Hello,

We are a university group that studies how people take directions from a machine. We need a wheeled indoor robot with a tablet for a head. In shopping centres it will lead visitors to a place, or let a remote colleague talk to them. With our partner labs we will put 50 a year into field studies, running our own software.

It works on dry, hard floors among children and trolleys. It should reach 0.6 m/s, climb 1:12 ramps, cross 8 mm sills and turn on the spot inside a 0.5 m circle. It must notice people over at least 140° ahead and stop by itself before stairs. Without power it must stay put on a ramp, yet one person must be able to wheel it away. Keep it under 25 kg, so that we can lift it into a car.

The middle of the screen belongs between 0.95 and 1.2 m above the floor, and the screen must tilt from 5° forward to 25° back. An emergency stop in a 22 mm panel hole to IEC 60947-5-1 should sit between 0.75 and 1.0 m. People will lean on the head or hit the stop with 100 N, and tread on the base or kick it with 200 N.

We already have the tablets (257 x 169 x 9 mm, 12 V). The head must mount by the VESA 75 pattern, so that we can try other screens. Our docks charge 24 V lithium-ion packs. They send out an infrared beam and touch two contacts at the robot's rear, 65 mm up and about 85 mm apart. One charge must last six hours.

Our own prototype workshop builds it. Nobody will cut injection moulds for this number, and the largest plastic piece it can make without a form is 340 x 340 mm in plan and 600 mm high.

Kind regards

# The design

**1. What the floor and the crowd ask**

At the 25 kg limit, a 1:12 ramp asks 25 × 9.81 / 12 = 20 N, or 0.64 N m at each of two 125 mm wheels. The other load cases are 100 N down on the head or the stop button, and 200 N on the base from a foot. I budget 20 kg. A first tally of the pieces comes nearer 23 kg, so I use 23 for stopping and tipping.

**2. The axle lies amidships**

Two driven wheels on the middle of the base let it turn about its own centre. The furthest point of the base is then 226 mm out, a 452 mm circle. With the axle 100 mm further back, the front corner would reach √(145² + 274²) = 310 mm, a 620 mm circle. That misses the target. Casters in front and behind keep the mast upright.

**3. Sprung drive wheels, rigid casters**

At the foot of a ramp, a rigid axle between the casters would hang 136 × 151 / 287 / 12 = 6 mm clear of the floor. So the drive wheels are sprung, with 6.7 mm of travel up and 8.8 down. Springing the casters instead would let the tall column rock.

- Both milled arms are pinned to one shaft, so neither wheel rises alone.
- Each spring gives (68 − 33) × 0.83 = 29 N, 129 mm from the pivot. At the wheel, 84 mm out, that is 45 N. The drive's own weight brings it to about 59 N.
- Two wheels at a friction of 0.4 pull 47 N, against 20 N on the ramp.

**4. Wheels that hold a ramp, yet let go**

A worm drive would hold the ramp but could not be wheeled away. I take planetary gearmotors with power-off brakes.

- Torque: 30 W at 3,500 rpm is 0.082 N m. Through 32:1 at 80 % that gives 2.1 N m, against 0.64 needed.
- Speed: 109 rpm on a 125 mm tyre is 0.72 m/s.
- Brake: 0.06 × 32 = 1.9 N m at each wheel.
- Release: a paddle in the column's back, 690 mm up, draws both brake levers through one Bowden cable, without power.

The wheel hub is dished over the gearbox, so the tread's middle is only 12 mm from the gearbox face. A flat wheel would sit about 25 mm out and double the moment on the shaft. The shaft bearings are rated for 240 N.

**5. Weight at the bottom**

The chassis is 4 mm steel plate. The casters hang under two solid steel bridges, 45 x 25 mm in section, with four steel blocks of 0.48 kg. This mass lies under 112 mm. The battery goes in from below.

**6. A mast inside a thin column**

A load-bearing plastic column would be 668 mm tall, over the workshop's 600 mm, and would need a joint in its length. So a 40 x 40 aluminium extrusion carries the load and the covers clothe it. It stands on a bent 4 mm steel pedestal. A 32 x 25 mm aluminium tube is clamped to its rear as the neck and puts the tilt axis at 987 mm.

**7. A head that gives way**

A worm gearmotor holds the head without current. The head, about 1.45 kg with its centre less than 60 mm ahead of the axis, asks under 0.9 N m; the motor gives 2. With the head fully forward, a hand's 100 N down on the bezel's top edge makes 9 N m, far over the worm gear's 2.5 peak. A tolerance ring therefore slips at 2.2 N m, and a 5 mm pin in a slot takes the rest. Two bent brackets carry the tablet's cradle on four M4 hexagon screws in a 75 mm square, put in from behind.

**8. Seeing people and stairs**

- A laser scanner looks through a 20 mm slot in the bell. The slot's ends leave it about 156°.
- Ten sonars sit in the band round the base: seven round the front, three behind.
- Six infrared sensors look down under the band. The front ones meet the floor 184 and 216 mm ahead of the front casters.
- In braking, the tyres give 0.4 × 118 / (1 + 0.4 × 39/84) = 40 N. Stopping 23 kg from 0.72 m/s takes 150 mm, plus 20 in a 30 ms delay.

**9. Power, stop and leads**

A 290 Wh pack at 46 W lasts 6.3 h. The stop button opens the drive relay and both brake circuits; its second contact turns off a transistor behind the relay. A timer also stops the drives and sets the brakes, 33 ms after the controller's last heartbeat. The head's leads rise behind the mast, part at a connector under the neck, pass through it and make a slack loop at the hinge. Motor leads bend with the arms.

Bought: gearmotors, casters, battery, scanner, depth camera, sonars, computer, bushes, release handle and stop button.

**10. Shells without injection moulds**

The bell (377 x 419 mm) and the skirt exceed the 340 mm limit, so they are vacuum-formed in 3 mm ABS. The sensor band needs close seats for its sensors, so it is printed in four arcs; the front one is printed on end. The other covers are printed too.

**Making**

- Nylon powder printing, then paint: band, column covers, top block, head shells, scanner deck and hood.
- Laser cutting, with bends where needed: chassis, pedestal, brackets, strap, cradle.
- Sawing and drilling: bridges, ballast, mast, pivot blocks; the neck is also milled.
- Turning: hubs and shafts. Tyres are cured on the hubs.
- Milling: swing arms.
- Vacuum forming, then routing: bell and skirt.

**Assembly**

1. Build each arm with its motor and wheel. Pin both to the shaft and add the pivot blocks.
2. Screw ballast and bridges, with their casters, to the chassis.
3. Lower the axle in; add springs and guide screws.
4. Fit the battery strap, the pedestal with its mast, and the electronics.
5. Set the band round the chassis, screw it and the skirt on from below, then slide the bell's two brackets down the mast and lower the bell on to them.
6. Slide the neck down until its pin rests on the mast. Fit camera, front covers, top block and rear covers.
7. Build the head on the neck.
8. Put the battery in from below and plug it in through the hatch in the bell's rear.

**Check against the brief**

- Speed 0.6 m/s: met; the motors would give 0.72.
- Ramp 1:12: met for torque (2.1 N m against 0.64), grip (38 N against 20, even with the wheels 6 mm down at its foot) and wheel travel (6.7 mm against 6).
- Sill 8 mm: missed from rest, to be tested rolling. From rest, a 40 mm caster needs a push of 1.33 times its load, about 80 N for the front pair against the tyres' 47. That is a miss, so the sill must be taken rolling. The drive wheels also rise only 6.7 mm. Larger casters and more travel must be worked out before release.
- Turning circle 0.5 m: met as drawn, 0.452; the contact edge still to come must stay inside 0.5.
- View 140°: met, about 156°.
- Stop before stairs: to be tested. On the level, 170 mm against 184 is a thin margin, so the controller holds the robot to 0.6 m/s, which stops in 122. Down a 1:12 ramp the slope takes 19 of the tyres' 40 N and the stop from 0.72 m/s would grow to about 300 mm. So an inertial sensor on the controller board measures the slope, and where the floor falls by more than 2° the controller holds the speed to 0.4 m/s, which stops in 100 on the ramp. At 2° a stop from 0.6 m/s takes 147.
- Hold on a ramp without power: met, 1.9 N m against 0.64 at each wheel, and 40 N of grip against 20.
- Wheel away by hand: the paddle frees both brakes while it is held; the push that the gearboxes ask is to be tested.
- Mass under 25 kg: 20 estimated, nearer 23 by tally; to be weighed.
- Screen middle: met, 1,056 to 1,084 mm over the whole tilt.
- Tilt: met, 10° forward to 30° back.
- Stop button: met, 882 mm to its top, in a 22.3 mm hole with the keyway of IEC 60947-5-1.
- 100 N straight down on the head: it does not tip the robot, but the head slips to its end stop. At the bezel's corner it makes 100 × 0.03 = 3 N m about the line from front caster to drive wheel, against the weight's 29. Strength to be tested. A level push of 100 N is missed: it tips the robot.
- 100 N on the stop button: it lies inside the casters, at most 102 mm behind the axle against their 137. Strength to be tested.
- 200 N on bell and band: to be tested. A foot on the band's front edge makes 200 × 0.093 = 19 N m about the front casters, against the weight's 28; how much of that the lean on the springs takes is to be worked out.
- Tablet and dock contacts: met. The tablet has 0.4 mm at each side and its 12 V; the contacts are 65 mm up, 84 apart and 24 wide. Two receivers look for the dock's beam; docking by it is to be tested.
- VESA 75: met. With nuts in the hinge brackets, a screen with threaded holes of its own would need an adapter plate. So the cradle holds the nuts and the screws come from behind. With the cradle off, they reach 8 − 3 = 5 mm into another screen. The tilt motor leaves 21 mm for one screw, which is 10.8 long with its head; a 7 mm open spanner turns it from the side. The head's shells fit this tablet only, so another screen needs its own cover over the hinge.
- Six hours: to be tested with a new pack, missed with an aged one. 6.3 at a mean of 46 W leaves only 5 % for hard driving and an ageing pack. At 80 % of its capacity the pack lasts 5 h, which misses: it must grow to 6 × 46 / 0.8 = 345 Wh, or the draw must fall.
- 50 a year without injection moulds: met; the longest printed piece, the band's front arc, stands 376 mm high of the 600 allowed.

**Weak spots**

- A tall mast on a small base tips easily. A push of about 12 N at the head is estimated to lift the rear casters. A steady 23 × 9.81 × 0.122 / 1.08 = 25 N is enough to tip it over forward. To hold 100 N at the head's top edge, the casters would have to stand 100 × 1.17 / (23 × 9.81) = 0.52 m out on every side. At the foot of a ramp the drive wheels would then hang 520 × 520 / 1,040 / 12 = 22 mm clear, with 8.8 of travel. Inside the 0.5 m circle even 25 kg would hold only 25 × 9.81 × 0.25 / 1.17 = 52 N. So the buyer must settle before release which need gives way, and among visitors an attendant must stay within arm's reach of the robot.
- The head, top block, camera and column covers must come off before the bell lifts, so changing a board is slow.
- Changing the battery means working under the robot. It lies on its side for this, in a padded stand that must come with it but isn't drawn yet: a mat under the band, and a block whose notch takes the column's 106 mm depth, 194 − 70 = 124 mm above the mat, so that the round base can't roll. Whether the covers bear this is to be tested.
- There is no bumper; a bump shows only in the drive current. A pressure-sensitive edge round the base, with gaps for the sensors and the dock, must open the stop button's circuits. It must stand out less than 250 − 226 = 24 mm and still feel a child's foot at the sonars' gaps; both are to be checked.

**Still to be drawn or programmed**

The model below lacks these:

- Holding up release: a stance settled with the buyer, larger casters and more wheel travel, a larger battery or a lower draw, contact edge, padded stand, the controller's program with its speed limits.

design.py (build123d, millimetres) builds the pieces and their assembly, and ends with product, the parts list, where each made piece names the folder of its shop programs. Its other words: bodies: what moves as one, the first standing still; joins: how the copies of a body hold; joints: a tree, each at 0 in the pose drawn; stops: copies that meet at the end of a range; couples: gears, screws, belts and cables; rolls: how it runs on the floor; springs: their two ends; cables: drawn only; order: each copy with the way it comes from, and how far; show: about six seconds of the product at work; along: threaded on before the wire is fixed; yearly: how many are made in a year; spec: the ratings, loads, sizes and flows of such a product; drives: what moves each axis. Part 1 of 3:

FILE: design.py
"""Guide and telepresence robot: two sprung drive wheels and four casters under a bell, a fixed column, and a tablet head that tilts.
Its charging dock is a product of its own."""

import functools
import math
from bisect import bisect

from build123d import *


# The origin is on the floor under the middle of the wheel axis. The robot faces -y; its left is +x.
SIDES = (1, -1)
UP, DOWN, FRONT, REAR = Vector(0, 0, 1), Vector(0, 0, -1), Vector(0, -1, 0), Vector(0, 1, 0)
CLEAR = {2.5: 2.9, 3: 3.4, 4: 4.5, 5: 5.5, 6: 6.6}  # clearance holes, ISO 273
CLINCH_HOLE = {3: 4.2, 4: 5.4, 6: 8.7}
PILOT = {2.9: 2.3, 3.9: 3.1}  # for thread-forming screws
BLIND = {4: (3.3, 8, 11), 5: (4.2, 12, 16), 6: (5, 14, 18)}  # by thread: core, tapped and drilled depth

# Skin. A row: height, half width, front, rear, front corner (x, y), rear corner (x, y), fullness of the two corners. Rim and body meet in a crease.
RIM = [
    (76, 189, -210, 210, 174, 145, 174, 258, 0.60, 0.50),
    (100, 188, -208, 209, 173, 143, 173, 257, 0.60, 0.50),
    (132, 182, -202, 203, 167, 144, 167, 246, 0.57, 0.50)]
BODY = [
    RIM[-1],
    (138, 178, -179, 200, 159, 125, 163, 234, 0.59, 0.50),
    (146, 173, -157, 196, 150, 108, 158, 220, 0.62, 0.50),
    (166, 157, -133, 185, 126, 93, 144, 187, 0.68, 0.50),
    (190, 133, -110, 166, 94, 80, 120, 152, 0.70, 0.51),
    (215, 105, -91, 139, 60, 58, 93, 122, 0.68, 0.53),
    (240, 85, -78, 112, 36, 36, 73, 98, 0.62, 0.55),
    (282, 73, -65, 83, 19, 19, 61, 72, 0.57, 0.58),
    (326, 70, -56, 71, 14, 14, 58, 63, 0.55, 0.60),
    (372, 70, -50, 66, 12, 12, 58, 58, 0.55, 0.60),
    (414, 70, -47, 63, 12, 12, 58, 56, 0.55, 0.60),
    (480, 70, -45, 61, 12, 12, 58, 55, 0.55, 0.60),
    (920, 70, -45, 61, 12, 12, 58, 55, 0.55, 0.60)]
CREASE_Z, COLUMN = BODY[0][0], BODY[-1][1:]
CREASE_EDGE = (-1.3, 0.35)  # the formed sheet breaks the crease between these heights
COLUMN_HALF, COLUMN_FRONT, COLUMN_REAR = COLUMN[:3]
WALL, SEAM, LIP, LIP_T = 3, 0.5, 8, 2  # wall and lips
BELL_Z, BELL_TOP, COLUMN_SEAM, BLOCK_Z, BLOCK_TOP = 85, 240, 504, 760, 908
BELL_OPENING, BELL_OPENING_Y = (80, 112, 12), 6
SLOT_Z, SLOT_H, SLOT_BACK, SLOT_OPEN = 146, 20, -122, 200
EYE_W, EYE_L, EYE_T = 50, 25, 1.5  # the dark window in the front deck
STRIP_W, STRIP_T, STRIP_SCREWS = 18, 2, (263, 406, 549)
STRIP_BEND_Z, STRIP_BENDS, STRIP_LANDS = 480, ((1100, 8), (350, 14)), (2, 1.5)  # radius and angle of its two sweeps, and the flat after each
WINDOW_W, WINDOW_H, WINDOW_Z, WINDOW_T, WINDOW_R = 104, 91, 810, 2, (6, 1)
BLOCK_ROOF = ((11, 0), (6, 1.5), (2.5, 5), (0, 14))  # below the top, inset
COLLAR_D, COLLAR_H = 50, 4
SPINE_SCREWS, BLOCK_SCREWS, BOSS_D = {"lower": (290, 470), "upper": (530, 730)}, (790, 889), 14
COVER_SCREWS, COVER_SCREW_X = {"lower": (340, 475), "upper": (535, 730)}, 50
VENT_Z, VENT = range(365, 450, 12), (56, 4)
SERVICE, SERVICE_Y, SERVICE_RIB_Z = (130, 54, 12), 151, 175  # the hatch in the bell's rear
# The stop button stands at hand height behind the top block. It is struck downward, inside the casters, so that a blow does not rock the robot.
STOP_Y, STOP_Z, TURRET_D, TURRET_FOOT = 87, 862, 44, (799, 811)  # the turret's underside rises from the wall outward
STOP_HOLE, STOP_KEY, STOP_PANEL, STOP_DEEP = 22.3, (3.2, 13), 5, 30  # IEC 60947-5-1 panel hole with its keyway
# While the handle in the column's back is held open, a Bowden cable draws the release levers of both brakes together.
HANDLE_Y, HANDLE_Z, HANDLE_CUP, HANDLE_FLANGE, HANDLE_HOLES = COLUMN_REAR + 1, 690, (42, 62, 22), (50, 86, 2), 74
PADDLE_PIVOT, PADDLE_ARM, PADDLE_SWING, SHEATH_D = (-17, -3), 14, 30, 4  # the pivot above the handle's middle and out of its seat

# Sensor band and skirt
BAND = (194, -215, 215, 179, 150, 179, 263, 0.60, 0.50)
BAND_Z, BAND_TOP, BAND_TUCK = 42, 97, 3
BAND_SEAMS = (-108, 105)  # four arcs, for the size of the printer
BAND_LIP = (185, -193, 206, 170, 128, 170, 254, 0.60, 0.50)
SONAR_Z, SONAR_STEP, SONAR_PAIR, SONAR_D, SONAR_EYE, SONAR_DEEP = 69, 87, 26, 16, 10, 4
SONARS, SCOOP_D, SCOOP_EYE, SCOOP_DEEP = range(-3, 4), (19, 12), 13, 2.5  # every second pair lies in a drop that is wide at its outer eye
LAMPS, LAMP_INSET = (-52, 0, 52), 14
REAR_SONARS, CONTACT_AT, DOCK_AT, SWITCH_AT = (160, 0, -160), 42, 70, 115  # along the band from the rear
SEAT_Z, CONTACT, DOCK_EYE, DOCK_DEEP = 65, (24, 12), (8, 10), 6
# The cliff sensors look out under the band. The inner pair meets the floor 216 ahead of the front casters, the outer 184 and outside the tyres.
# They also measure sills: one of 10 shortens their range by 34.
FRONT_CLIFFS, REAR_CLIFFS, CLIFF_PITCH = (-115, -26, 26, 115), (135, -135), 17
CLIFF_Z, CLIFF_INSET, CLIFF_EARS, CLIFF_GAP, CLIFF_VIEW, CLIFF_SILL = 45.5, 25, (23, 4), 12, 2.6, 34
FRONT_LUGS, SIDE_LUGS, REAR_LUGS = ((57, -173), (148, -120)), ((163, -84), (138, 82)), ((119, 116), (22, 190))
SKIRT, SKIRT_Z, SKIRT_DRAFT, SKIRT_R = (189, -196, 210, 174, 131, 174, 258, 0.59, 0.50), 20, 2, 5
SKIRT_OPENING = ((80, -157), (120, -130), (146, -98), (146, 6), (108, 118), (45, 172))

# Chassis and what stands on it
CHASSIS, CHASSIS_Z, CHASSIS_T = (179, -186, 200, 164, 121, 164, 248, 0.59, 0.50), SKIRT_Z + WALL, 4
SOLE = CHASSIS_Z + CHASSIS_T
WHEEL_WELL = (125, 163.5, 116, 124)  # from x, to x, length in the skirt and in the chassis
CASTERS, CASTER_MOUTHS = ((88, -136), (52, 151)), (-65, 55)  # front and rear pair, and the way that each well opens to the chassis' edge
CASTER_H, CASTER_D, CASTER_W, CASTER_TRAIL, CASTER_PLATE, CASTER_HOLES, CASTER_WELL = 57, 40, 16, 14, (42, 2), 32, 73
BRIDGE_W, BRIDGE_T, BRIDGE_OVER, BRIDGE_HOLES = 45, 25, 22, 26
WEIGHT, WEIGHT_X, WEIGHT_BACK = (30, 70, CASTER_H - SOLE), ((-31, 31), (0,)), 8  # the blocks under the front and the rear bridge; a fourth lies on the rear one
BATTERY, BATTERY_Y, BATTERY_PLAY, HATCH, HATCH_HOLES = (196, 60, 96), 55, 1, (200, 92, 2), (120, 76)
BATTERY_KEY, BATTERY_KEY_X, FINGER_NOTCH = (8, 3), 40, (30, 14)
STRAP_Y, STRAP_W, STRAP_T, STRAP_HOLES, PAD_T = 72, 24, 2, 226, 2
STRAP_X, STRAP_TOP = BATTERY[0] / 2 + BATTERY_PLAY + STRAP_T / 2, BATTERY[2] - CHASSIS_T + PAD_T + STRAP_T / 2
STRAP_LINE = [(-120, STRAP_T / 2), (-STRAP_X, STRAP_T / 2), (-STRAP_X, STRAP_TOP), (STRAP_X, STRAP_TOP), (STRAP_X, STRAP_T / 2), (120, STRAP_T / 2)]
PEDESTAL_T, PEDESTAL_W, PEDESTAL_TOP, PEDESTAL_FOOT = 4, 204, 140, 24
PEDESTAL_LINE = [(-72, SOLE + 2), (-44, SOLE + 2), (-44, PEDESTAL_TOP - 2), (92, PEDESTAL_TOP - 2), (92, SOLE + 2), (120, SOLE + 2)]
CABLE_WINDOW, WINDOW_UP, WINDOW_BACK, HOLDERS_Z = (34, 44, 8), 92, 35, (280, 460, 640)
PEDESTAL_BOLTS = [(side * 90, y) for side in SIDES for y in (-62, 110)]
DECK_Z, DECK_T, PILLARS = 97, 3, ((23, -59), (128, -112))
DECK_TOP, DECK_EDGE = DECK_Z + DECK_T, ((122, -49), (122, -64), (135, -77), (135, -122), (60, -150))  # the rear corners are cut back from the tyres
SCANNER_Y, SCANNER_HOLES, HOOD_LEG, FRONT_DECK_LEG, HOOD_T = -101, 40, (40, -116), (50, -134), 2.5
BOARD_T, STANDOFF = 1.6, 10
BIG_BOARD, BIG_BOARD_AT, SMALL_BOARD, SMALL_BOARD_AT, BOARD_MARGIN = (72, 110), (63, 25), (84, 54), (75, -80), 4.5
POWER_BOARD, POWER_SHIFT = (84, 134), (6, 12)  # on the controller's hole pattern; it reaches back to the service hatch
# Sockets of the three boards, from the middle of each board's holes. No two leads have the same plug
POWER_PLUGS = {"battery": (-26, 72), "switch": (15, 72), "contacts": (-19, 59), "socket": (-6.5, 59), "stop": (-30, 37), "drives": (17, -47),
               "tablet": (-30, -6), "computer": (-17, -48), "controller": (-30, 15), "lamps": (-1, -48), "brakes": (-30, -22)}
CONTROLLER_PLUGS = {"power": (30, 15), "driver": (12, -48), "computer": (-12, -48), "encoders": (30, -22), "angle": (12, 48), "nose": (-30, -16), "tail": (-30, 16)}
DRIVER_PLUGS = {"control": (-22, 21), "left": (-8.5, 21), "right": (1.7, 21), "tilt": (12, 21), "power": (25, 20)}
COMPUTER, COMPUTER_AT = (85, 56), (-75.5, -80)  # its sockets face outward
USB_PORTS, USB_SHELL, USB_PLUG = ((-18, 5), (-18, 13), (0, 5)), (12, 4.5, 9), (15, 7, 22)  # across and above the board, and a type A plug
COMPUTER_HOLES = [(x, y) for x in (-39, 19) for y in (-24.5, 24.5)]  # the 58 x 49 pattern of card-sized computers

# Drive. Distances along the axle are measured from the middle of the robot.
WHEEL_D, WHEEL_W, TRACK, RIM_D, RIM_BORE, HUB_X = 125, 32, 290, 108, 100, 142
AXLE_Z, HUB_END = WHEEL_D / 2, (TRACK + WHEEL_W) / 2
MOTOR_X, MOTOR_D, MOTOR_L, MOTOR_PILOT, MOTOR_CIRCLE = 133, 42, 127, 25, 35  # face of a 42 mm planetary gearbox
MOTOR_SOCKETS, MOTOR_SOCKET_UP = {"encoder": 12, "brake": 23, "motor": 50}, 24
LEVER_X, LEVER, LEVER_ROOT, LEVER_EYE, LEVER_SWING = 36, (8, 2), 10, 50, 5  # a brake's release lever, with its pivot and its eye above the axle
SHAFT_D, SHAFT_COLLAR, SHAFT_END, WHEEL_WASHER = 12, 16, HUB_END - 0.5, (4.3, 20, 2)
KEY_W, KEY_L, KEY_SEAT, KEY_WAY, KEY_X = 4, 14, 2.5, 1.8, HUB_X + 9  # DIN 6885 for a 12 shaft
ARM_X, ARM_T, BARREL_D, BARREL_BORE, BARREL_END = 104, 17.8, 50, 43, 138
# Both arms are pinned to one shaft, which keeps the wheels in line and the column upright. It lies low, so that thrust lifts the body little.
PIVOT_Y, PIVOT_Z, PIVOT_BOSS, PIVOT_BAR, PIVOT_D, PIVOT_PLAY, PIVOT_PIN = -84, 39, 22, 14, 12, 0.04, (4, 20)
BLOCK_X, PIVOT_BLOCK, PIVOT_SCREWS, PIVOT_END = ARM_X + ARM_T + 1.1, (16, 35, 24), 25, 138.5
SPRING_X, SPRING_Y, SPRING_Z, LUG_T, LUG_HOLE, GUIDE_L = ARM_X + ARM_T / 2, 45, 52, 8, 11, 60
LUG_Y = SPRING_Y + 0.4  # the hole draws in toward the pivot as the arm rises
SPRING_D, SPRING_WIRE, SPRING_COILS, SPRING_FREE, SPRING_TOP = 17, 1.3, 9, 68, SOLE + GUIDE_L - 2  # each wheel carries 59 N
SWING, BUFFER_D, DROOP_BUFFER, BUMP_BUFFER = (-5.9, 4.6), 13, 3, 22  # 9 mm down at the wheel and 6.7 up, where the foot and the crest of a 1:12 ramp ask 6

# Spine and neck
SPINE, SPINE_Y, SPINE_TOP, SPINE_PORTS, SPINE_CORE, SPINE_THREAD = 40, -15, 835, 30, 6.8, 14  # 40 x 40 profile with 8 slots
SPINE_SLOT = ((4.1, 20), (4.1, 17), (9.5, 17), (9.5, 13), (4, 6.5))
SPINE_FRONT, SPINE_REAR = SPINE_Y - SPINE / 2, SPINE_Y + SPINE / 2
BRACKET_T, BELL_BRACKET_W, BELL_BRACKET_LEG, BELL_BRACKET_SCREWS, BELL_SCREWS = 2, 64, (24, 50), (200, 220), (54, 22)
BELL_BRACKET_LINE = [(21, PEDESTAL_TOP), (21, BELL_TOP - WALL - 1), (64, BELL_TOP - WALL - 1)]
CAMERA, CAMERA_Z, CAMERA_HOLES, CAMERA_BACK = (90, 25, 25), 866, 45, -12
CAMERA_LINE = [(-38, SPINE_TOP + 1), (CAMERA_BACK + 1, SPINE_TOP + 1), (CAMERA_BACK + 1, 876)]
NECK_W, NECK_D, NECK_WALL, NECK_R, NECK_Z, NECK_SCREWS = 32, 25, 4, 3, 755, (770, 820)
NECK_Y, TILT_Z, NECK_OVER, FORK_Z, FORK_W = SPINE_REAR + NECK_D / 2, 987, 30, 960, 22
NECK_PIN, NECK_PIN_X, NECK_PIN_SEAT = (4, 8), 8, 3.97  # it rests on the spine's end, and gives the neck its height
NECK_PLUG, NECK_PLUG_Z = (28, 11, 14), 715  # the head's leads part here

# Head, about the tilt axis with the screen upright
LEAN, TILT_RANGE = 21, (-30, 10)  # leaning back as drawn; furthest back and forward from upright
HEAD_W, HEAD_H, HEAD_R, HEAD_MID, HEAD_WALL = 286, 204, 20, 77, 2.5
GLASS_Y, HEAD_JOINT, SCREEN_MID, OPENING, MIC_Z = -55, -37.5, 80, (252, 164, 6), -17
TABLET, LIT = (257, 169, 9), (217, 136)
HEAD_TOP, HEAD_FOOT = HEAD_MID + HEAD_H / 2, HEAD_MID - HEAD_H / 2
WINGS = ((HEAD_JOINT, HEAD_W, HEAD_FOOT, HEAD_TOP, HEAD_R), (-31, 284, -24, 178, 19), (-26, 278, -21, 175, 16), (-23, 266, -15, 169, 12))  # y, width, foot, top, radius
HUMP = ((-33, 150, -24, 150, 20), (12, 110, -24, 95, 12), (19, 104, -23.5, 88, 11), (22, 94, -20, 82, 8))
NECK_SLOTS = ((54, 4, -7), (NECK_W + 2, 30, 4))  # width, back, top; the gap behind the neck stays under 8, too narrow for a finger
POD = ((-51, 56, 196, 3), (-39, 94, 210, 12), (-24, 94, 210, 12))  # y, width, top, chamfer
POD_SCREW = (14, 169)
HEAD_SCREW_X, BACK_SCREWS, CRADLE_SCREWS = 134.5, (4, 77, 150), (35, 119)
CRADLE_Y, CRADLE_T, CRADLE_ARM, PAD_X, HINGE_HOLES = -43, 3, 44, 108, 75  # VESA 75
SPEAKER_X, SPEAKER_D, MIC = 104, 36, (9.7, 4.5)
TABLET_SOCKETS, SOCKET_H, MIC_JACK_X = {"power": (9, 68), "USB": (-9, 68), "beacon": (0, 95), "left": (68, 77), "right": (-68, 77)}, 4, 30
EAR_X, EAR_T, TILT_D, BUSH_D = NECK_W / 2 + 1.2, 3, 12, 14
EAR_LINE = [(46, CRADLE_Y + CRADLE_T + 1.5), (EAR_X + 1.5, CRADLE_Y + CRADLE_T + 1.5), (EAR_X + 1.5, 17)]
EAR_EDGE = ((-45, -15), (17, -15), (17, 33), (-20, 87), (-45, 87))
WORM_HOLES, WORM_SHAFT, SENSOR_HOLES = [(y, z) for y in (-9, 9) for z in (-9, 24)], (6, 18.5, 2.5), 24  # face of a 46 x 32 worm gearbox
TILT_SEAT, TILT_PLAY, TILT_SHAFT_X, CROSS_SCREW_X, MAGNET = 16, 0.04, (-21, -15.8, 15.8), -7, (6, 3)
CLUTCH_X, CLUTCH_D, CLUTCH_RING, CLUTCH_MOUTH = (1.2, 9.7, 19.7), 10.4, 8, (6.2, 2.5)  # floor, shoulder and end of the sleeve
SET_SCREW_X = 12.5
STOP_PIN, STOP_SEAT, STOP_R, STOP_SPARE = (5, 36), 4.97, 22, 1  # the pin meets its slot's ends a degree past the driven range


def both(points):
    """The points, and their twins on the other side of the robot."""
    return [(side * p[0], *p[1:]) for side in SIDES for p in points]


def grid(width, length, x=0, y=0):
    return [(x + i * width / 2, y + j * length / 2) for i in SIDES for j in SIDES]


def board_holes(size, x=0, y=0):
    return grid(size[0] - 2 * BOARD_MARGIN, size[1] - 2 * BOARD_MARGIN, x, y)


def facing(at, way, across=None):
    """A place whose z axis points that way."""
    return Location(Plane(at, x_dir=across, z_dir=way))


def rod(at, way, d, length):
    return Solid.make_cylinder(d / 2, length, Plane(at, z_dir=way))


def slab(x0, x1, y0, y1, z0, z1):
    return Solid.make_box(abs(x1 - x0), abs(y1 - y0), abs(z1 - z0), Plane((min(x0, x1), min(y0, y1), min(z0, z1))))


def outline(z, half, front, rear, fx, fy, rx, ry, front_full, rear_full):
    """A level outline of four flats and four swept corners."""
    def flank(s):
        runs = [[(half - fx, front), (half - fx + front_full * fx, front), (half, front + fy - front_full * fy), (half, front + fy)],
                [(half, front + fy), (half, rear - ry)],
                [(half, rear - ry), (half, rear - ry + rear_full * ry), (half - rx + rear_full * rx, rear), (half - rx, rear)]]
        return [[Vector(s * x, y, z) for x, y in run] for run in runs]
    left, right = flank(1), [run[::-1] for run in flank(-1)[::-1]]
    runs = [[right[-1][-1], left[0][0]], *left, [left[-1][-1], right[0][0]], *right]
    return Wire([Edge.make_line(*run) if len(run) == 2 else Edge.make_bezier(*run) for run in runs])


def inset(row, side, front=None, rear=None):
    half, y0, y1, fx, fy, rx, ry, *fullness = row
    front, rear = side if front is None else front, side if rear is None else rear
    return (half - side, y0 + front, y1 - rear, max(fx - side, 3), max(fy - front, 3), rx - side, ry - rear, *fullness)


def tower(row, steps):
    """A solid of one outline, stepped in by (height, inset)."""
    return Solid.make_loft([outline(z, *inset(row, by)) for z, by in steps], ruled=True)


def body_row(z):
    """The skin's row at any height, on curves that never overshoot the given rows."""
    rows = RIM if z < CREASE_Z else BODY
    k = min(max(bisect([row[0] for row in rows], z) - 1, 0), len(rows) - 2)
    rates = [[(v - u) / (b[0] - a[0]) for u, v in zip(a, b)] for a, b in zip(rows, rows[1:])]
    slope = lambda i: [2 * p * q / (p + q) if p * q > 0 else 0 for p, q in zip(rates[max(i - 1, 0)], rates[min(i, len(rates) - 1)])]
    h = rows[k + 1][0] - rows[k][0]
    t = (z - rows[k][0]) / h
    return [(1 + 2 * t) * (1 - t) ** 2 * a + t * (1 - t) ** 2 * h * p + t * t * (3 - 2 * t) * b + t * t * (t - 1) * h * q
            for a, b, p, q in zip(rows[k], rows[k + 1], slope(k), slope(k + 1))][1:]


def corner_middle(row, rear):
    """The middle of a row's front or rear corner, the way out there, and how far it moves with the fullness."""
    half, y0, y1, fx, fy, rx, ry, *fullness = row
    y, run = (y1, Vector(rx, ry)) if rear else (-y0, Vector(fx, fy))
    return Vector(half, y) - run * (0.5 - 0.375 * fullness[rear]), Vector(run.Y, run.X).normalized(), run * 0.375


def wall_row(z, wall):
    """The row on which a ball of the wall's thickness rolls inside the skin: at its three flats, and at the middle of its corners."""
    row = body_row(z)
    ball = [(body_row(z + wall * k / 20), wall * math.sqrt(1 - k * k / 400)) for k in range(-20, 21)]
    inner = list(inset(row, *[max(out * (row[i] - near[i]) + reach for near, reach in ball) for i, out in enumerate((1, -1, 1))]))
    for rear in (0, 1):
        middle, out, rate = corner_middle(inner, rear)
        inner[7 + rear] += min((corner_middle(near, rear)[0] - middle).dot(out) - reach for near, reach in ball) / rate.dot(out)
    return inner


@functools.cache
def skin(z0, z1, wall=0.0):
    """The bell and the column between two heights, or the room that lies a wall's thickness inside them."""
    def smooth(low, high, crowd=1.0):
        count = min(round((high - low) / 5), 20)
        return Solid.make_loft([outline(z, *wall_row(z, wall)) for z in (low + (high - low) * (k / count) ** crowd for k in range(count + 1))])

    under, over = (CREASE_Z - wall / 3 + rise for rise in CREASE_EDGE)
    if z0 > over:
        return smooth(z0, z1)
    edge = Solid.make_loft([outline(z, *wall_row(z, wall)) for z in (under, over)], ruled=True)
    return (smooth(z0, under) + edge + smooth(over, z1, 1.5)).solid()


def on_band(run, z, from_rear=False):
    """A plane that touches the band, so far round from its front or rear: x along the band, y up, z outward."""
    rim = outline(z, *BAND)
    share = ((BAND[0] - BAND[3] + (rim.length / 2 - run if from_rear else run)) / rim.length) % 1
    return Plane(rim.position_at(share), x_dir=rim.tangent_at(share), z_dir=rim.tangent_at(share).cross(UP))


def cliff_face(run, from_rear=False):
    """The plane of a cliff sensor's face: x along the band, z outward and down."""
    band = on_band(run, CLIFF_Z, from_rear)
    return Plane(band.offset(-CLIFF_INSET).origin, x_dir=band.x_dir, z_dir=band.z_dir.rotate(Axis((0, 0, 0), band.x_dir), CLIFF_PITCH))


def folded(line, thickness, plane):
    """The section of a sheet bent along this middle line, with an inside radius of one thickness."""
    with BuildSketch(plane) as section:
        with BuildLine():
            FilletPolyline(*line, radius=1.5 * thickness)
        trace(line_width=thickness)
    return section.sketch


def turned(*points):
    """A solid of revolution about z, from (diameter, z) corners."""
    with BuildPart() as piece:
        with BuildSketch(Plane.XZ):
            Polygon(*[(d / 2, z) for d, z in points], align=None)
        revolve(axis=Axis.Z)
    return piece.part


def sleeve(bore, outside, length):
    return turned((bore, 0), (outside, 0), (outside, length), (bore, length))


LUGS = both(FRONT_LUGS + SIDE_LUGS + REAR_LUGS)
CLIFFS = [(run, False) for run in FRONT_CLIFFS] + [(run, True) for run in REAR_CLIFFS]
SONAR_FACES = [on_band(k * SONAR_STEP, SONAR_Z) for k in SONARS] + [on_band(run, SONAR_Z, from_rear=True) for run in REAR_SONARS]
DOCK_EYES = [on_band(side * DOCK_AT, SEAT_Z, from_rear=True).origin + FRONT * DOCK_DEEP for side in SIDES]
WEIGHT_SCREWS = [(x, y + side * BRIDGE_HOLES / 2) for (_, y), row in zip(CASTERS, WEIGHT_X) for x in row for side in SIDES]
TOP_WEIGHT_SCREWS = [(WEIGHT_BACK + side * BRIDGE_HOLES / 2, CASTERS[1][1]) for side in SIDES]
SERVICE_SCREWS, SERVICE_FOOT = both([CASTERS[1]]), CASTER_H + BRIDGE_T + DECK_Z - SOLE
PIVOT_BLOCK_SCREWS = both([(BLOCK_X + PIVOT_BLOCK[0] / 2, PIVOT_Y + side * PIVOT_SCREWS / 2) for side in SIDES])
PIVOT = Vector(PIVOT_Y, PIVOT_Z - AXLE_Z)  # in the left arm, from the axle
PIN_WAY = PIVOT.normalized().cross(UP)  # square to the arm
HATCH_SCREWS, STRAP_SCREWS = grid(*HATCH_HOLES, 0, BATTERY_Y), both([(STRAP_HOLES / 2, STRAP_Y)])
BIG_STANDOFFS = [p for x, y in both([BIG_BOARD_AT]) for p in board_holes(BIG_BOARD, x, y)]
SMALL_STANDOFFS = board_holes(SMALL_BOARD, *SMALL_BOARD_AT)
COMPUTER_STANDOFFS = [(COMPUTER_AT[0] - x, COMPUTER_AT[1] - y) for x, y in COMPUTER_HOLES]
SCANNER_SCREWS = grid(SCANNER_HOLES, SCANNER_HOLES, 0, SCANNER_Y)[::3]
BELL_HOLES = both([(BELL_SCREWS[0], SPINE_Y + side * BELL_SCREWS[1]) for side in SIDES])
MOTOR_HOLES = [(MOTOR_CIRCLE / 2 * math.cos(a), MOTOR_CIRCLE / 2 * math.sin(a)) for a in map(math.radians, range(45, 360, 90))]
HINGE_SCREWS = grid(HINGE_HOLES, HINGE_HOLES, 0, HINGE_HOLES / 2)
LAMP_PLACES = [on_band(run, BAND_Z + WALL).offset(-LAMP_INSET).origin for run in LAMPS]


# ---------------------------------------------------------------- shells of the base

def make_bell():
    with BuildPart() as bell:
        add(skin(BELL_Z, BELL_TOP))
        add(skin(BELL_Z - 2, BELL_TOP - WALL, WALL), mode=Mode.SUBTRACT)
        add(slab(-BAND[0], BAND[0], BAND[1], SLOT_BACK, SLOT_Z, SLOT_Z + SLOT_H), mode=Mode.SUBTRACT)  # the scanner's slot
        with BuildSketch(Plane.XY.offset(BELL_TOP)):
            with Locations((0, BELL_OPENING_Y)):
                RectangleRounded(*BELL_OPENING)
            with Locations(*BELL_HOLES):
                Circle(CLEAR[4] / 2)
        extrude(amount=2 * WALL, both=True, mode=Mode.SUBTRACT)
        extrude(service_opening(), amount=BELL_TOP - CREASE_Z, dir=UP, mode=Mode.SUBTRACT)
    return bell.part


def service_opening(play=0.0):
    with BuildSketch(Plane.XY.offset(CREASE_Z)) as opening:
        with Locations((0, SERVICE_Y)):
            RectangleRounded(SERVICE[0] - 2 * play, SERVICE[1] - 2 * play, SERVICE[2] - play)
    return opening.sketch


def make_service_hatch():
    """Opens the way to the fuse and the battery's plug. Its two legs stand on pillars of the rear caster bridge."""
    within, reach = skin(BELL_Z, BELL_TOP, WALL / 2), SERVICE_SCREWS[0][0]
    with BuildPart() as hatch:
        add(skin(BELL_Z, BELL_TOP))
        add(skin(BELL_Z - 2, BELL_TOP - WALL, WALL), mode=Mode.SUBTRACT)
        extrude(service_opening(SEAM), amount=BELL_TOP - CREASE_Z, dir=UP, mode=Mode.INTERSECT)
        add(slab(-reach, reach, SERVICE_Y - WALL / 2, SERVICE_Y + WALL / 2, SERVICE_RIB_Z, BELL_TOP) & within)
        for x, y in SERVICE_SCREWS:
            add(rod((x, y, SERVICE_FOOT), UP, BOSS_D + 1, BELL_TOP) & within)
            add([rod((x, y, SERVICE_FOOT), UP, CLEAR[4], 5), rod((x, y, SERVICE_FOOT + 4), UP, BOSS_D - 5, BELL_TOP)], mode=Mode.SUBTRACT)
    return hatch.part


def skirt_body(wall, top):
    """The skirt as a full tray, or the room inside it."""
    foot = SKIRT_Z + wall
    curve = [(foot + (SKIRT_R - wall) * (1 - math.cos(a)), SKIRT_DRAFT + SKIRT_R - (SKIRT_R - wall) * math.sin(a)) for a in map(math.radians, (0, 30, 60, 90))]
    lean = SKIRT_DRAFT * (BAND_Z - top) / (BAND_Z - SKIRT_Z - SKIRT_R)
    return tower(SKIRT, curve + [(top, wall + lean)])


def skirt_opening():
    with BuildSketch() as opening:
        Polygon(*SKIRT_OPENING, *[(-x, y) for x, y in SKIRT_OPENING[::-1]], align=None)
        Rectangle(2 * WHEEL_WELL[1], WHEEL_WELL[2])
        fillet(opening.vertices(), 6)
        with Locations(*both(CASTERS)):
            Circle(CASTER_WELL / 2)
    return opening.sketch


def make_skirt():
    with BuildPart() as skirt:
        add(skirt_body(0, BAND_Z - SEAM))
        add(skirt_body(WALL, BAND_Z + 1), mode=Mode.SUBTRACT)
        extrude(skirt_opening(), amount=CHASSIS_Z + 5, dir=UP, mode=Mode.SUBTRACT)
        add([rod((x, y, 0), UP, CLEAR[4], SOLE) for x, y in LUGS], mode=Mode.SUBTRACT)
        add([on_band(run, CLIFF_SILL, from_rear) * slab(-CLIFF_GAP / 2, CLIFF_GAP / 2, 0, 10, -30, 0) for run, from_rear in CLIFFS], mode=Mode.SUBTRACT)
    return skirt.part


def scoop(face, side):
    """The drop round a pair of sonar eyes, with its wide end to this side."""
    wide, narrow = (d / 2 for d in SCOOP_D)
    lean = math.asin((wide - narrow) / SONAR_PAIR)
    flank = [(side * (x - r * math.sin(lean)), r * math.cos(lean)) for x, r in ((SONAR_PAIR / 2, wide), (-SONAR_PAIR / 2, narrow))]
    with BuildSketch(face) as drop:
        for x, r in ((side * SONAR_PAIR / 2, wide), (-side * SONAR_PAIR / 2, narrow)):
            with Locations((x, 0)):
                Circle(r)
        Polygon(*[*flank, *[(x, -y) for x, y in flank[::-1]]][::side], align=None)
    return drop.sketch


def band_arc(region, lugs, sonars, cliffs=(), sleeves=()):
    """One arc of the sensor band: wall, lip, the shelf under the bell's rim, lugs, and the seats of its sensors."""
    outside = tower(BAND, ((BAND_Z, BAND_TUCK + 1), (BAND_Z + 2, BAND_TUCK), (SONAR_Z - 10, 0), (BAND_TOP - 6, 0), (BAND_TOP - 2, 1.5), (BAND_TOP, 4)))
    within = tower(BAND, ((BAND_Z + 1, BAND_TUCK + 2.2), (SONAR_Z - 11, 2.2), (BELL_Z - 1, 2.2)))
    with BuildPart() as arc:
        add(outside)
        add(tower(BAND, ((BAND_Z + WALL, BAND_TUCK + WALL), (SONAR_Z - 12, WALL), (BELL_Z - WALL, WALL))), mode=Mode.SUBTRACT)
        add(tower(BAND, ((BAND_Z + 2 * WALL, 12), (BAND_TOP, 12))), mode=Mode.SUBTRACT)
        add(tower(BAND, ((BELL_Z - 0.3, 4.6), (BAND_TOP + 1, 4.6))), mode=Mode.SUBTRACT)
        extrude(Face(outline(BAND_Z - 1, *BAND_LIP)), amount=2 * WALL, dir=UP, mode=Mode.SUBTRACT)
        for x, y in lugs:
            out = Vector(x, y).normalized()
            arm = facing((x, y, BAND_Z + 1.5), UP, out) * slab(0, 45, -4, 4, 0, 9)
            add([rod((x, y, SOLE), UP, 10, BAND_Z + 12 - SOLE), arm & within])
            add(rod((x, y, SOLE), UP, PILOT[3.9], 14), mode=Mode.SUBTRACT)
        for sleeve_ in sleeves:
            add(sleeve_ & within)
        for face in (SONAR_FACES[k] for k in sonars):
            with BuildSketch(face):
                SlotCenterToCenter(SONAR_PAIR, SONAR_D + 4)
            add(extrude(amount=-12.5, mode=Mode.PRIVATE) & within)
            for side in SIDES:
                centre = face.origin + face.x_dir * side * SONAR_PAIR / 2
                add(rod(centre, -face.z_dir, SONAR_EYE, 15), mode=Mode.SUBTRACT)
                add(rod(centre - face.z_dir * SONAR_DEEP, -face.z_dir, SONAR_D + 0.5, 15), mode=Mode.SUBTRACT)
        for face in (SONAR_FACES[k] for k in sonars if k < len(SONARS) and SONARS[k] % 2):
            side = 1 if face.origin.X > 0 else -1
            extrude(scoop(face, side), amount=SCOOP_DEEP, dir=-face.z_dir, mode=Mode.SUBTRACT)
            add(rod(face.origin + face.x_dir * side * SONAR_PAIR / 2, -face.z_dir, SCOOP_EYE, 15), mode=Mode.SUBTRACT)
        for run, from_rear in cliffs:  # a block that stiffens the wall, with the sensor's view under its middle
            face, (span, rise) = cliff_face(run, from_rear), CLIFF_EARS
            add(face * slab(-span / 2 - 4.5, span / 2 + 4.5, rise - 5, rise + 5, 0, 30) & within)
            add(face * slab(-CLIFF_GAP / 2, CLIFF_GAP / 2, -15, CLIFF_VIEW, -1, 40), mode=Mode.SUBTRACT)
            add([face * rod((side * span / 2, rise, 0), UP, PILOT[2.9], 9) for side in SIDES], mode=Mode.SUBTRACT)
        add(region, mode=Mode.INTERSECT)
    return arc.part


# The sonars and the cliff sensors that each arc carries, by their number
BAND_SONARS = {"Front band": range(1, 6), "Left band": [6], "Right band": [0], "Rear band": range(7, 10)}
BAND_CLIFFS = {"Front band": range(4), "Rear band": range(4, 6)}


def make_front_band():
    region = slab(-250, 250, -250, BAND_SEAMS[0] - SEAM / 2, 0, 100)
    with BuildPart() as band:
        add(band_arc(region, both(FRONT_LUGS), BAND_SONARS["Front band"], [CLIFFS[k] for k in BAND_CLIFFS["Front band"]]))
        add([rod(at + UP, DOWN, 5.4, 2 * WALL) for at in LAMP_PLACES], mode=Mode.SUBTRACT)
    return band.part


def side_band(side, name):
    region = slab(0, side * 250, BAND_SEAMS[0] + SEAM / 2, BAND_SEAMS[1] - SEAM / 2, 0, 100)
    return band_arc(region, [(side * x, y) for x, y in SIDE_LUGS], BAND_SONARS[name])


def make_left_band():
    return side_band(1, "Left band")


def make_right_band():
    return side_band(-1, "Right band")


def make_rear_band():
    """With flat seats for the charging contacts, the main switch and the charge socket, and two level tubes for the dock receivers."""
    region, (eye, length) = slab(-250, 250, BAND_SEAMS[1] + SEAM / 2, 250, 0, 100), DOCK_EYE
    tubes = [rod(at + FRONT * length, REAR, eye + 5, 30) for at in DOCK_EYES]
    holes = [(side * CONTACT_AT, Face.make_rect(CONTACT[0] + 0.2, CONTACT[1] + 0.2)) for side in SIDES]
    holes += [(SWITCH_AT, Face.make_rect(19.2, 12.9)), (-SWITCH_AT, Face(Wire.make_circle(4.2)))]  # panel holes of a 21 x 15 rocker switch and a 5.5 x 2.1 socket
    with BuildPart() as band:
        add(band_arc(region, both(REAR_LUGS), BAND_SONARS["Rear band"], [CLIFFS[k] for k in BAND_CLIFFS["Rear band"]], tubes))
        for run, hole in holes:
            seat = on_band(run, SEAT_Z, from_rear=True)
            add(seat * slab(-17, 17, -12, 12, -4, -2))
            add(seat * slab(-15, 15, -9, 9, -1.5, 1), mode=Mode.SUBTRACT)
            add(seat * slab(-15, 15, -9, 9, -9, -4), mode=Mode.SUBTRACT)
            extrude(seat * hole, amount=8, both=True, mode=Mode.SUBTRACT)
        for at in DOCK_EYES:
            add([rod(at, FRONT, eye + 0.4, length + 1), rod(at, REAR, eye - 2, 20)], mode=Mode.SUBTRACT)
    return band.part


def eye_outline(play=0.0):
    with BuildSketch() as eye:
        with Locations((0, SLOT_BACK + 1)):
            Ellipse(EYE_W / 2 + play, EYE_L + 1 + play)
        split(bisect_by=Plane.XZ.offset(-SLOT_BACK), keep=Keep.TOP)
    return eye.sketch


def make_front_deck():
    """The floor of the scanner's slot, and the cheeks that close its ends."""
    under = SLOT_Z - HOOD_T
    with BuildPart() as deck:
        add(slab(-160, 160, -180, SLOT_BACK, under, SLOT_Z))
        add([slab(side * (SLOT_OPEN / 2 + SEAM), side * 160, SLOT_BACK, SLOT_BACK + HOOD_T, under, SLOT_Z + SLOT_H) for side in SIDES])
        add(skin(BELL_Z - 2, BELL_TOP - WALL, WALL + SEAM), mode=Mode.INTERSECT)
        extrude(Pos(0, 0, SLOT_Z) * eye_outline(0.3), amount=EYE_T, dir=DOWN, mode=Mode.SUBTRACT)
        for x, y in both([FRONT_DECK_LEG]):
            add(rod((x, y, DECK_TOP), UP, 9, under - DECK_TOP))
            add(rod((x, y, DECK_TOP), UP, PILOT[2.9], 10), mode=Mode.SUBTRACT)
    return deck.part


def make_deck_window():
    with BuildPart() as window:
        extrude(eye_outline(), amount=EYE_T, dir=UP)
    return window.part


def make_scanner_hood():
    """A black baffle that closes the slot behind the scanner."""
    under, back, half = SLOT_Z - HOOD_T, SCANNER_Y + 26, SLOT_OPEN / 2
    with BuildPart() as hood:
        add(slab(-half, half, SLOT_BACK + SEAM, back, under, SLOT_Z + SLOT_H + 4))
        add(slab(-half + HOOD_T, half - HOOD_T, SLOT_BACK, back - HOOD_T, SLOT_Z, BELL_TOP), mode=Mode.SUBTRACT)
        add(rod((0, SCANNER_Y, under), UP, 43, HOOD_T), mode=Mode.SUBTRACT)
        add(skin(BELL_Z - 2, BELL_TOP - WALL, WALL + 1), mode=Mode.INTERSECT)
        for x, y in both([HOOD_LEG]):
            add(rod((x, y, DECK_TOP), UP, 9, under - DECK_TOP))
            add(rod((x, y, DECK_TOP), UP, PILOT[2.9], 10), mode=Mode.SUBTRACT)
    return hood.part


# ---------------------------------------------------------------- shells of the column

def strip_section(depth, proud=0.0, over=0.0):
    """The strip's sweep seen from the side, from its face to this depth."""
    with BuildSketch(Plane.YZ) as section:
        with BuildLine():
            middle = (depth - proud) / 2
            run = Line((COLUMN_FRONT + middle, BLOCK_Z + over), (COLUMN_FRONT + middle, STRIP_BEND_Z))
            for (radius, angle), land in zip(STRIP_BENDS, (STRIP_LANDS[0], STRIP_LANDS[1] + 4 * over)):
                sweep_ = JernArc(run @ 1, run % 1, radius + middle, -angle)
                run = Line(sweep_ @ 1, sweep_ @ 1 + (sweep_ % 1) * land)
        trace(line_width=depth + proud)
    return section.sketch


def make_strip():
    with BuildPart() as strip:
        extrude(strip_section(STRIP_T), amount=STRIP_W / 2, both=True)
        add([rod(at - way, way, CLEAR[3], 4) for at, way in map(on_strip, STRIP_SCREWS)], mode=Mode.SUBTRACT)
    return strip.part


def on_strip(z):
    """A point of the strip's face, and the way into it."""
    start, lean = Vector(0, COLUMN_FRONT, max(z, STRIP_BEND_Z)), 0
    for (radius, angle), land in zip(STRIP_BENDS, STRIP_LANDS):
        centre = start - REAR.rotate(Axis.X, -lean) * radius
        wanted = math.degrees(math.asin((centre.Z - z) / radius))
        lean = min(lean + angle, wanted)
        way = REAR.rotate(Axis.X, -lean)
        if lean == wanted:
            return centre + way * radius, way
        start = centre + way * radius + DOWN.rotate(Axis.X, -lean) * land


def spine_boss(z):
    """A boss that reaches from the front wall to the spine, and the well for its screw."""
    boss = rod((0, SPINE_FRONT, z), FRONT, BOSS_D, SPINE_FRONT - body_row(z + 8)[1] - 1)
    return boss, [rod((0, SPINE_FRONT - 4, z), FRONT, BOSS_D - 4, 60), rod((0, SPINE_FRONT, z), FRONT, CLEAR[4], 5)]


def lip(z):
    """A rim that reaches down into the cover below."""
    with BuildPart() as rim:
        add(tower(COLUMN, ((z - LIP, WALL + 0.4), (z + SEAM, WALL + 0.4))))
        add(tower(COLUMN, ((z + SEAM, WALL - 1), (z + LIP, WALL - 1))))
        add(tower(COLUMN, ((z - LIP - 1, WALL + 0.4 + LIP_T), (z + LIP + 1, WALL + 0.4 + LIP_T))), mode=Mode.SUBTRACT)
    return rim.part


@functools.cache
def column_tube(level):
    """The lower or upper length of the column, before it is parted into front and rear, with its screw posts."""
    if level == "lower":
        z0, z1 = BELL_TOP + 0.3, COLUMN_SEAM
        outer, room, within = skin(z0, z1), skin(z0 - 2, z1 + 2, WALL), skin(z0, z1, WALL / 2)
    else:
        z0, z1 = COLUMN_SEAM + SEAM, BLOCK_Z
        outer, room, within = (tower(COLUMN, ((z0 - past, by), (z1 + past, by))) for by, past in ((0, 0), (WALL, 1), (WALL / 2, 0)))
    with BuildPart() as tube:
        add(outer)
        add(room, mode=Mode.SUBTRACT)
        if level == "upper":
            add(lip(COLUMN_SEAM))
        for x, z in both([(COVER_SCREW_X, z) for z in COVER_SCREWS[level]]):
            add(rod((x, -100, z), REAR, 11, 200) & within)
            add([rod((x, 0, z), FRONT, PILOT[2.9], 10), rod((x, 0, z), REAR, CLEAR[3], 4), rod((x, 3, z), REAR, 7.5, 100)], mode=Mode.SUBTRACT)
    return tube.part


def front_cover(level, z0, z1):
    with BuildPart() as cover:
        add(column_tube(level))
        add(slab(-100, 100, 0, 150, 0, BLOCK_TOP), mode=Mode.SUBTRACT)
        backing = extrude(strip_section(STRIP_T + WALL, -1), amount=STRIP_W / 2 + WALL, both=True, mode=Mode.PRIVATE)
        add(backing & slab(-20, 20, -100, 0, z0 + 2, z1 - LIP - 2))
        for z in SPINE_SCREWS[level]:
            boss, well = spine_boss(z)
            add(boss)
            add(well, mode=Mode.SUBTRACT)
        for at, way in (on_strip(z) for z in STRIP_SCREWS if z0 < z < z1):
            add(rod(at + way * STRIP_T, way, 7, 7.8))
            add(rod(at, way, PILOT[2.9], 11), mode=Mode.SUBTRACT)
        extrude(strip_section(STRIP_T, 3, 1), amount=STRIP_W / 2 + 0.35, both=True, mode=Mode.SUBTRACT)
        inner = COLUMN_HALF - WALL - 0.4
        for side in SIDES:  # laps behind the side seams
            low = max(z0 + LIP + 2, BODY[-5][0] + 8)
            add(slab(side * (inner - LIP_T), side * (COLUMN_HALF - WALL + 1), -6, 0, low, z1 - LIP - 2))
            add(slab(side * (inner - LIP_T), side * inner, 0, 5, low, z1 - LIP - 2))
    return cover.part


def make_lower_front_cover():
    return front_cover("lower", BELL_TOP, COLUMN_SEAM)


def make_upper_front_cover():
    return front_cover("upper", COLUMN_SEAM, BLOCK_Z)


def make_lower_rear_cover():
    with BuildPart() as cover:
        add(column_tube("lower"))
        add(slab(-100, 100, -150, 0, 0, BLOCK_TOP), mode=Mode.SUBTRACT)
        with BuildSketch(Plane.XZ):
            with Locations(*[(0, z) for z in VENT_Z]):
                SlotOverall(*VENT)
        extrude(amount=-100, mode=Mode.SUBTRACT)
    return cover.part


def make_upper_rear_cover():
    """With a flat seat for the brakes' release handle."""
    seat, screws = Plane((0, HANDLE_Y, HANDLE_Z), x_dir=(-1, 0, 0), z_dir=REAR), [Vector(0, HANDLE_Y, HANDLE_Z + side * HANDLE_HOLES / 2) for side in SIDES]
    with BuildPart() as cover:
        add(column_tube("upper"))
        add(slab(-100, 100, -150, 0, 0, BLOCK_TOP), mode=Mode.SUBTRACT)
        with BuildSketch(seat):
            RectangleRounded(HANDLE_FLANGE[0] + 4, HANDLE_FLANGE[1] + 4, 8)
        extrude(amount=-2 * WALL)
        add([rod(at, FRONT, 8, 11) for at in screws])
        with BuildSketch(seat):
            RectangleRounded(HANDLE_CUP[0] + 0.6, HANDLE_CUP[1] + 0.6, 3)
        extrude(amount=-HANDLE_CUP[2], mode=Mode.SUBTRACT)
        add([rod(at, FRONT, PILOT[2.9], 9) for at in screws], mode=Mode.SUBTRACT)
    return cover.part


def window_outline(play=0.0):
    """Round below, and all but square where it meets the roof."""
    with BuildSketch() as pane:
        Rectangle(WINDOW_W + 2 * play, WINDOW_H + 2 * play)
        lower, upper = pane.vertices().group_by(Axis.Y)
        fillet(lower, WINDOW_R[0] + play)
        fillet(upper, WINDOW_R[1] + play)
    return pane.sketch


def turret(wall, top, start):
    """The stop button's turret from this y outward, or the room inside it."""
    radius, (low, high), end = TURRET_D / 2 - wall, TURRET_FOOT, STOP_Y + TURRET_D / 2
    with BuildPart() as body:
        with BuildSketch(Plane.XY.offset(top)):
            with Locations((0, STOP_Y)):
                Circle(radius)
                Rectangle(2 * radius, STOP_Y - start, align=(Align.CENTER, Align.MAX))
        extrude(amount=low - top)
        split(bisect_by=Plane((0, end, high), z_dir=(0, low - high, end - start)).offset(wall))
        if not wall:
            fillet([edge for edge in body.edges() if edge.center().Y > start + 1 and edge.bounding_box().size.Y > 1], 2)
    return body.part


def make_top_block():
    z0, window_mid = BLOCK_Z + SEAM, WINDOW_Z + WINDOW_H / 2
    with BuildPart() as block:
        add(tower(COLUMN, [(z0, 0)] + [(BLOCK_TOP - below, by) for below, by in BLOCK_ROOF]))
        add(turret(0, STOP_Z, COLUMN_REAR - 2 * WALL))
        add(tower(COLUMN, [(z0 - 1, WALL)] + [(BLOCK_TOP - below - WALL, by + WALL) for below, by in BLOCK_ROOF]), mode=Mode.SUBTRACT)
        add(turret(WALL, STOP_Z - STOP_PANEL, COLUMN_REAR - 2 * WALL), mode=Mode.SUBTRACT)
        add([rod((0, STOP_Y, STOP_Z), DOWN, STOP_HOLE, STOP_PANEL),
             slab(-STOP_KEY[0] / 2, STOP_KEY[0] / 2, STOP_Y - STOP_KEY[1], STOP_Y, STOP_Z - STOP_PANEL, STOP_Z)], mode=Mode.SUBTRACT)
        add(lip(BLOCK_Z))
        add(slab(-WINDOW_W / 2 - 4, WINDOW_W / 2 + 4, COLUMN_FRONT + 2, COLUMN_FRONT + 5.5, WINDOW_Z - 4, WINDOW_Z + WINDOW_H + 1))
        for at in (Vector(0, NECK_Y + NECK_D / 2, z) for z in BLOCK_SCREWS):  # bosses to the neck
            add(rod(at, REAR, BOSS_D, COLUMN_REAR - 1 - at.Y))
            add([rod(at, REAR, CLEAR[4], 5), rod(at + REAR * 4, REAR, BOSS_D - 5, 60)], mode=Mode.SUBTRACT)
        add([rod((0, COLUMN_REAR - 9, z), REAR, 6, 2 * TURRET_D) for z in NECK_SCREWS], mode=Mode.SUBTRACT)  # for the key that frees the neck
        with Locations((0, NECK_Y, BLOCK_TOP - 1)):
            Cone(COLLAR_D / 2 + 1, COLLAR_D / 2 - 3, COLLAR_H + 1, align=(Align.CENTER, Align.CENTER, Align.MIN))
        with BuildSketch(Plane.XY.offset(BLOCK_TOP)):
            with Locations((0, NECK_Y)):
                RectangleRounded(NECK_W + 0.8, NECK_D + 0.8, NECK_R)
        extrude(amount=8, both=True, mode=Mode.SUBTRACT)
        with BuildSketch(Plane.XZ.offset(-COLUMN_FRONT)):
            with Locations((0, window_mid)):
                add(window_outline(0.4))
        extrude(amount=-WINDOW_T, mode=Mode.SUBTRACT)
        with BuildSketch(Plane.XZ.offset(-COLUMN_FRONT)):
            with Locations((0, CAMERA_Z)):
                RectangleRounded(CAMERA[0], 44, 6)  # the camera's view
        extrude(amount=-8, mode=Mode.SUBTRACT)
    return block.part


def make_window():
    with BuildPart() as window:
        extrude(window_outline(), amount=WINDOW_T, dir=UP)
    return window.part


# ---------------------------------------------------------------- shells of the head

def head_loft(rows, wall=0.0):
    """A body along y through rounded rectangles, or the room inside it, which is open to the front."""
    rows = [(y - wall * share, w - 2 * wall, z0 + wall, z1 - wall, r - wall) for (y, w, z0, z1, r), share in zip(rows, (1, 0, 0.6, 1))]
    with BuildPart() as body:
        for y, w, z0, z1, r in rows:
            with BuildSketch(Plane.XZ.offset(-y)):
                with Locations((0, (z0 + z1) / 2)):
                    RectangleRounded(w, z1 - z0, r)
        loft(ruled=True)
    return body.part

def make_bezel():
    face, edge = GLASS_Y - HEAD_WALL, TABLET[0] / 2 + 0.4
    with BuildPart() as bezel:
        with BuildSketch(Plane.XZ.offset(-face)):
            with Locations((0, HEAD_MID)):
                RectangleRounded(HEAD_W, HEAD_H, HEAD_R)
        extrude(amount=face - HEAD_JOINT)
        fillet(bezel.faces().sort_by(Axis.Y)[0].edges(), 5)
        with BuildSketch(Plane.XZ.offset(-GLASS_Y)):
            with Locations((0, HEAD_MID)):
                RectangleRounded(HEAD_W - 2 * HEAD_WALL, HEAD_H - 2 * HEAD_WALL, HEAD_R - HEAD_WALL)
        extrude(amount=GLASS_Y - HEAD_JOINT, mode=Mode.SUBTRACT)
        with BuildSketch(Plane.XZ.offset(-face)):
            with Locations((0, SCREEN_MID)):
                RectangleRounded(*OPENING)
            with Locations((0, MIC_Z)):
                Circle(1)
        extrude(amount=-HEAD_WALL, mode=Mode.SUBTRACT)
        for heights, top in ((BACK_SCREWS, HEAD_JOINT), (CRADLE_SCREWS, CRADLE_Y)):  # screw pads, which also locate the tablet
            for side in SIDES:
                for z in heights:
                    add(slab(side * edge, side * (HEAD_W / 2 - 2), GLASS_Y, top, z - 4, z + 4))
                    add(rod((side * HEAD_SCREW_X, top, z), FRONT, PILOT[2.9], 10), mode=Mode.SUBTRACT)
        add(rod((0, GLASS_Y, MIC_Z), REAR, MIC[0] + 3.4, MIC[1]))  # the microphone's sleeve
        add(rod((0, GLASS_Y, MIC_Z), REAR, MIC[0] + 0.4, MIC[1]), mode=Mode.SUBTRACT)
        for x in (-80, 80):
            add(slab(x - 1, x + 1, GLASS_Y, GLASS_Y + 7, HEAD_FOOT + 2, SCREEN_MID - TABLET[1] / 2 - 0.4))
            add(slab(x - 1, x + 1, GLASS_Y, GLASS_Y + 7, SCREEN_MID + TABLET[1] / 2 + 0.4, HEAD_TOP - 2))
    return bezel.part


def make_back_cover():
    back = WINGS[-1][0]
    with BuildPart() as cover:
        add([head_loft(WINGS), head_loft(HUMP)])
        add([head_loft(WINGS, HEAD_WALL), head_loft(HUMP, HEAD_WALL)], mode=Mode.SUBTRACT)
        for x, z in both([(HEAD_SCREW_X, z) for z in BACK_SCREWS]):
            add(rod((x, HEAD_JOINT, z), REAR, 10, 20) & head_loft(WINGS, HEAD_WALL / 2) & slab(-200, 200, HEAD_JOINT, 0, -50, 200))
            add([rod((x, HEAD_JOINT, z), REAR, CLEAR[3], 3), rod((x, HEAD_JOINT + 2.5, z), REAR, 7, 20)], mode=Mode.SUBTRACT)
        for width, to, top in NECK_SLOTS:
            add(slab(-width / 2, width / 2, HEAD_JOINT, to, HEAD_FOOT - 1, top), mode=Mode.SUBTRACT)
        add(slab(-19, 19, HEAD_JOINT, -28, HEAD_TOP - 8, HEAD_TOP + 1), mode=Mode.SUBTRACT)  # for the pod's feet
        for x, z in both([(SPEAKER_X, HEAD_MID)]):  # speaker seats and grilles
            add(facing((x, back - HEAD_WALL, z), FRONT) * sleeve(SPEAKER_D + 0.6, SPEAKER_D + 4, 3))
            with BuildSketch(Plane.XZ.offset(-back)):
                with Locations((x, z)):
                    with GridLocations(0, 5, 1, 5):
                        SlotOverall(22, 2)
            extrude(amount=HEAD_WALL, mode=Mode.SUBTRACT)
    return cover.part


def pod_loft(wall):
    foot = HEAD_TOP + 0.3
    with BuildPart() as body:
        for (y, w, top, corner), shift in zip(POD, (wall, wall / 2, -wall)):
            half, top = w / 2 - wall, top - wall
            with BuildSketch(Plane.XZ.offset(-y - shift)):
                Polygon((-half, foot + wall), (half, foot + wall), (half, top - corner), (half - corner, top), (corner - half, top), (-half, top - corner), align=None)
        loft(ruled=True)
    return body.part


def make_pod():
    """The beacon receiver's radome. Its two feet reach through the back cover to the cradle."""
    x, z = POD_SCREW
    with BuildPart() as pod:
        add(pod_loft(0))
        add(pod_loft(2), mode=Mode.SUBTRACT)
        add(slab(-9.5, 9.5, -38, POD[-1][0] - 2, HEAD_TOP, HEAD_TOP + 4), mode=Mode.SUBTRACT)  # way in for the receiver
        for side in SIDES:
            add(slab(side * x - 4, side * x + 4, HEAD_JOINT + 0.3, -31, z - 4, HEAD_TOP + 1))
            add(rod((side * x, CRADLE_Y + CRADLE_T, z), REAR, 7.5, 5))
            add(rod((side * x, CRADLE_Y + CRADLE_T, z), REAR, PILOT[2.9], 7.5), mode=Mode.SUBTRACT)
    return pod.part


# ---------------------------------------------------------------- frame

# Tapped holes of the chassis, by thread
CHASSIS_THREADS = {4: HATCH_SCREWS + STRAP_SCREWS + both(PILLARS), 6: both([(SPRING_X, SPRING_Y)])}


def make_chassis():
    with BuildPart() as chassis:
        with BuildSketch():
            add(Face(outline(0, *CHASSIS)))
            with Locations(*both([(WHEEL_WELL[0] + 40, 0)])):
                RectangleRounded(80, WHEEL_WELL[3], 6, mode=Mode.SUBTRACT)
            for (x, y), mouth in zip(CASTERS, CASTER_MOUTHS):
                with Locations(Location((x, y), mouth), Location((-x, y), 180 - mouth)):
                    Circle(CASTER_WELL / 2, mode=Mode.SUBTRACT)
                    Rectangle(CASTER_WELL, 0.6 * CASTER_WELL, align=(Align.MIN, Align.CENTER), mode=Mode.SUBTRACT)
            with Locations((0, BATTERY_Y)):
                RectangleRounded(BATTERY[0] + 2 * BATTERY_PLAY, BATTERY[1] + 2 * BATTERY_PLAY, 2, mode=Mode.SUBTRACT)
                RectangleRounded(FINGER_NOTCH[0], BATTERY[1] + 2 * (BATTERY_PLAY + FINGER_NOTCH[1]), 8, mode=Mode.SUBTRACT)  # for finger and thumb
            with Locations((BATTERY_KEY_X, BATTERY_Y + BATTERY[1] / 2)):  # the pack's rib passes here, so that it goes in one way only
                RectangleRounded(BATTERY_KEY[0] + 2 * BATTERY_PLAY, 2 * (BATTERY_KEY[1] + BATTERY_PLAY), 1, mode=Mode.SUBTRACT)
            with Locations((0, -20)):  # air inlets
                with GridLocations(16, 0, 9, 1):
                    SlotOverall(30, 6, rotation=90, mode=Mode.SUBTRACT)
        extrude(amount=CHASSIS_T, dir=UP)
        holes = [(CLEAR[4], LUGS), (CLEAR[5], PIVOT_BLOCK_SCREWS), (CLEAR[6], WEIGHT_SCREWS), (CLINCH_HOLE[6], PEDESTAL_BOLTS), *CHASSIS_THREADS.items()]
        for d, places in holes:
            with Locations(*places):
                Hole(d / 2)
    return chassis.part


def make_ballast():
    """Carries a caster bridge, whose middle is over the origin. Two at each end bring the robot's weight over its axle."""
    with BuildPart() as weight:
        with Locations((0, WEIGHT_BACK)):
            Box(*WEIGHT, align=(Align.CENTER, Align.CENTER, Align.MIN))
        with Locations(*[(0, side * BRIDGE_HOLES / 2) for side in SIDES]):
            Hole(CLEAR[6] / 2)
    return weight.part


def bridge_threads(end):
    """Of the front (0) or rear (1) bridge, each with its mouth and its way in: for the ballast, the casters and the service hatch's pillars."""
    x = CASTERS[end][0]
    return ([(6, (at, side * BRIDGE_HOLES / 2, 0), UP) for at in WEIGHT_X[end] for side in SIDES]
            + [(4, (*at, 0), UP) for side in SIDES for at in grid(CASTER_HOLES, CASTER_HOLES, side * x)]
            + [(4, (side * x, 0, BRIDGE_T), DOWN) for side in SIDES if end] + [(6, (at, 0, BRIDGE_T), DOWN) for at, _ in TOP_WEIGHT_SCREWS if end])


def caster_bridge(end):
    """A solid bar, whose weight lies low and far out."""
    with BuildPart() as bridge:
        Box(2 * (CASTERS[end][0] + BRIDGE_OVER), BRIDGE_W, BRIDGE_T, align=(Align.CENTER, Align.CENTER, Align.MIN))
        add([facing(at, way) * tapped_hole(thread) for thread, at, way in bridge_threads(end)], mode=Mode.SUBTRACT)
    return bridge.part


def make_caster_bridge():
    return caster_bridge(0)


def make_rear_caster_bridge():
    return caster_bridge(1)
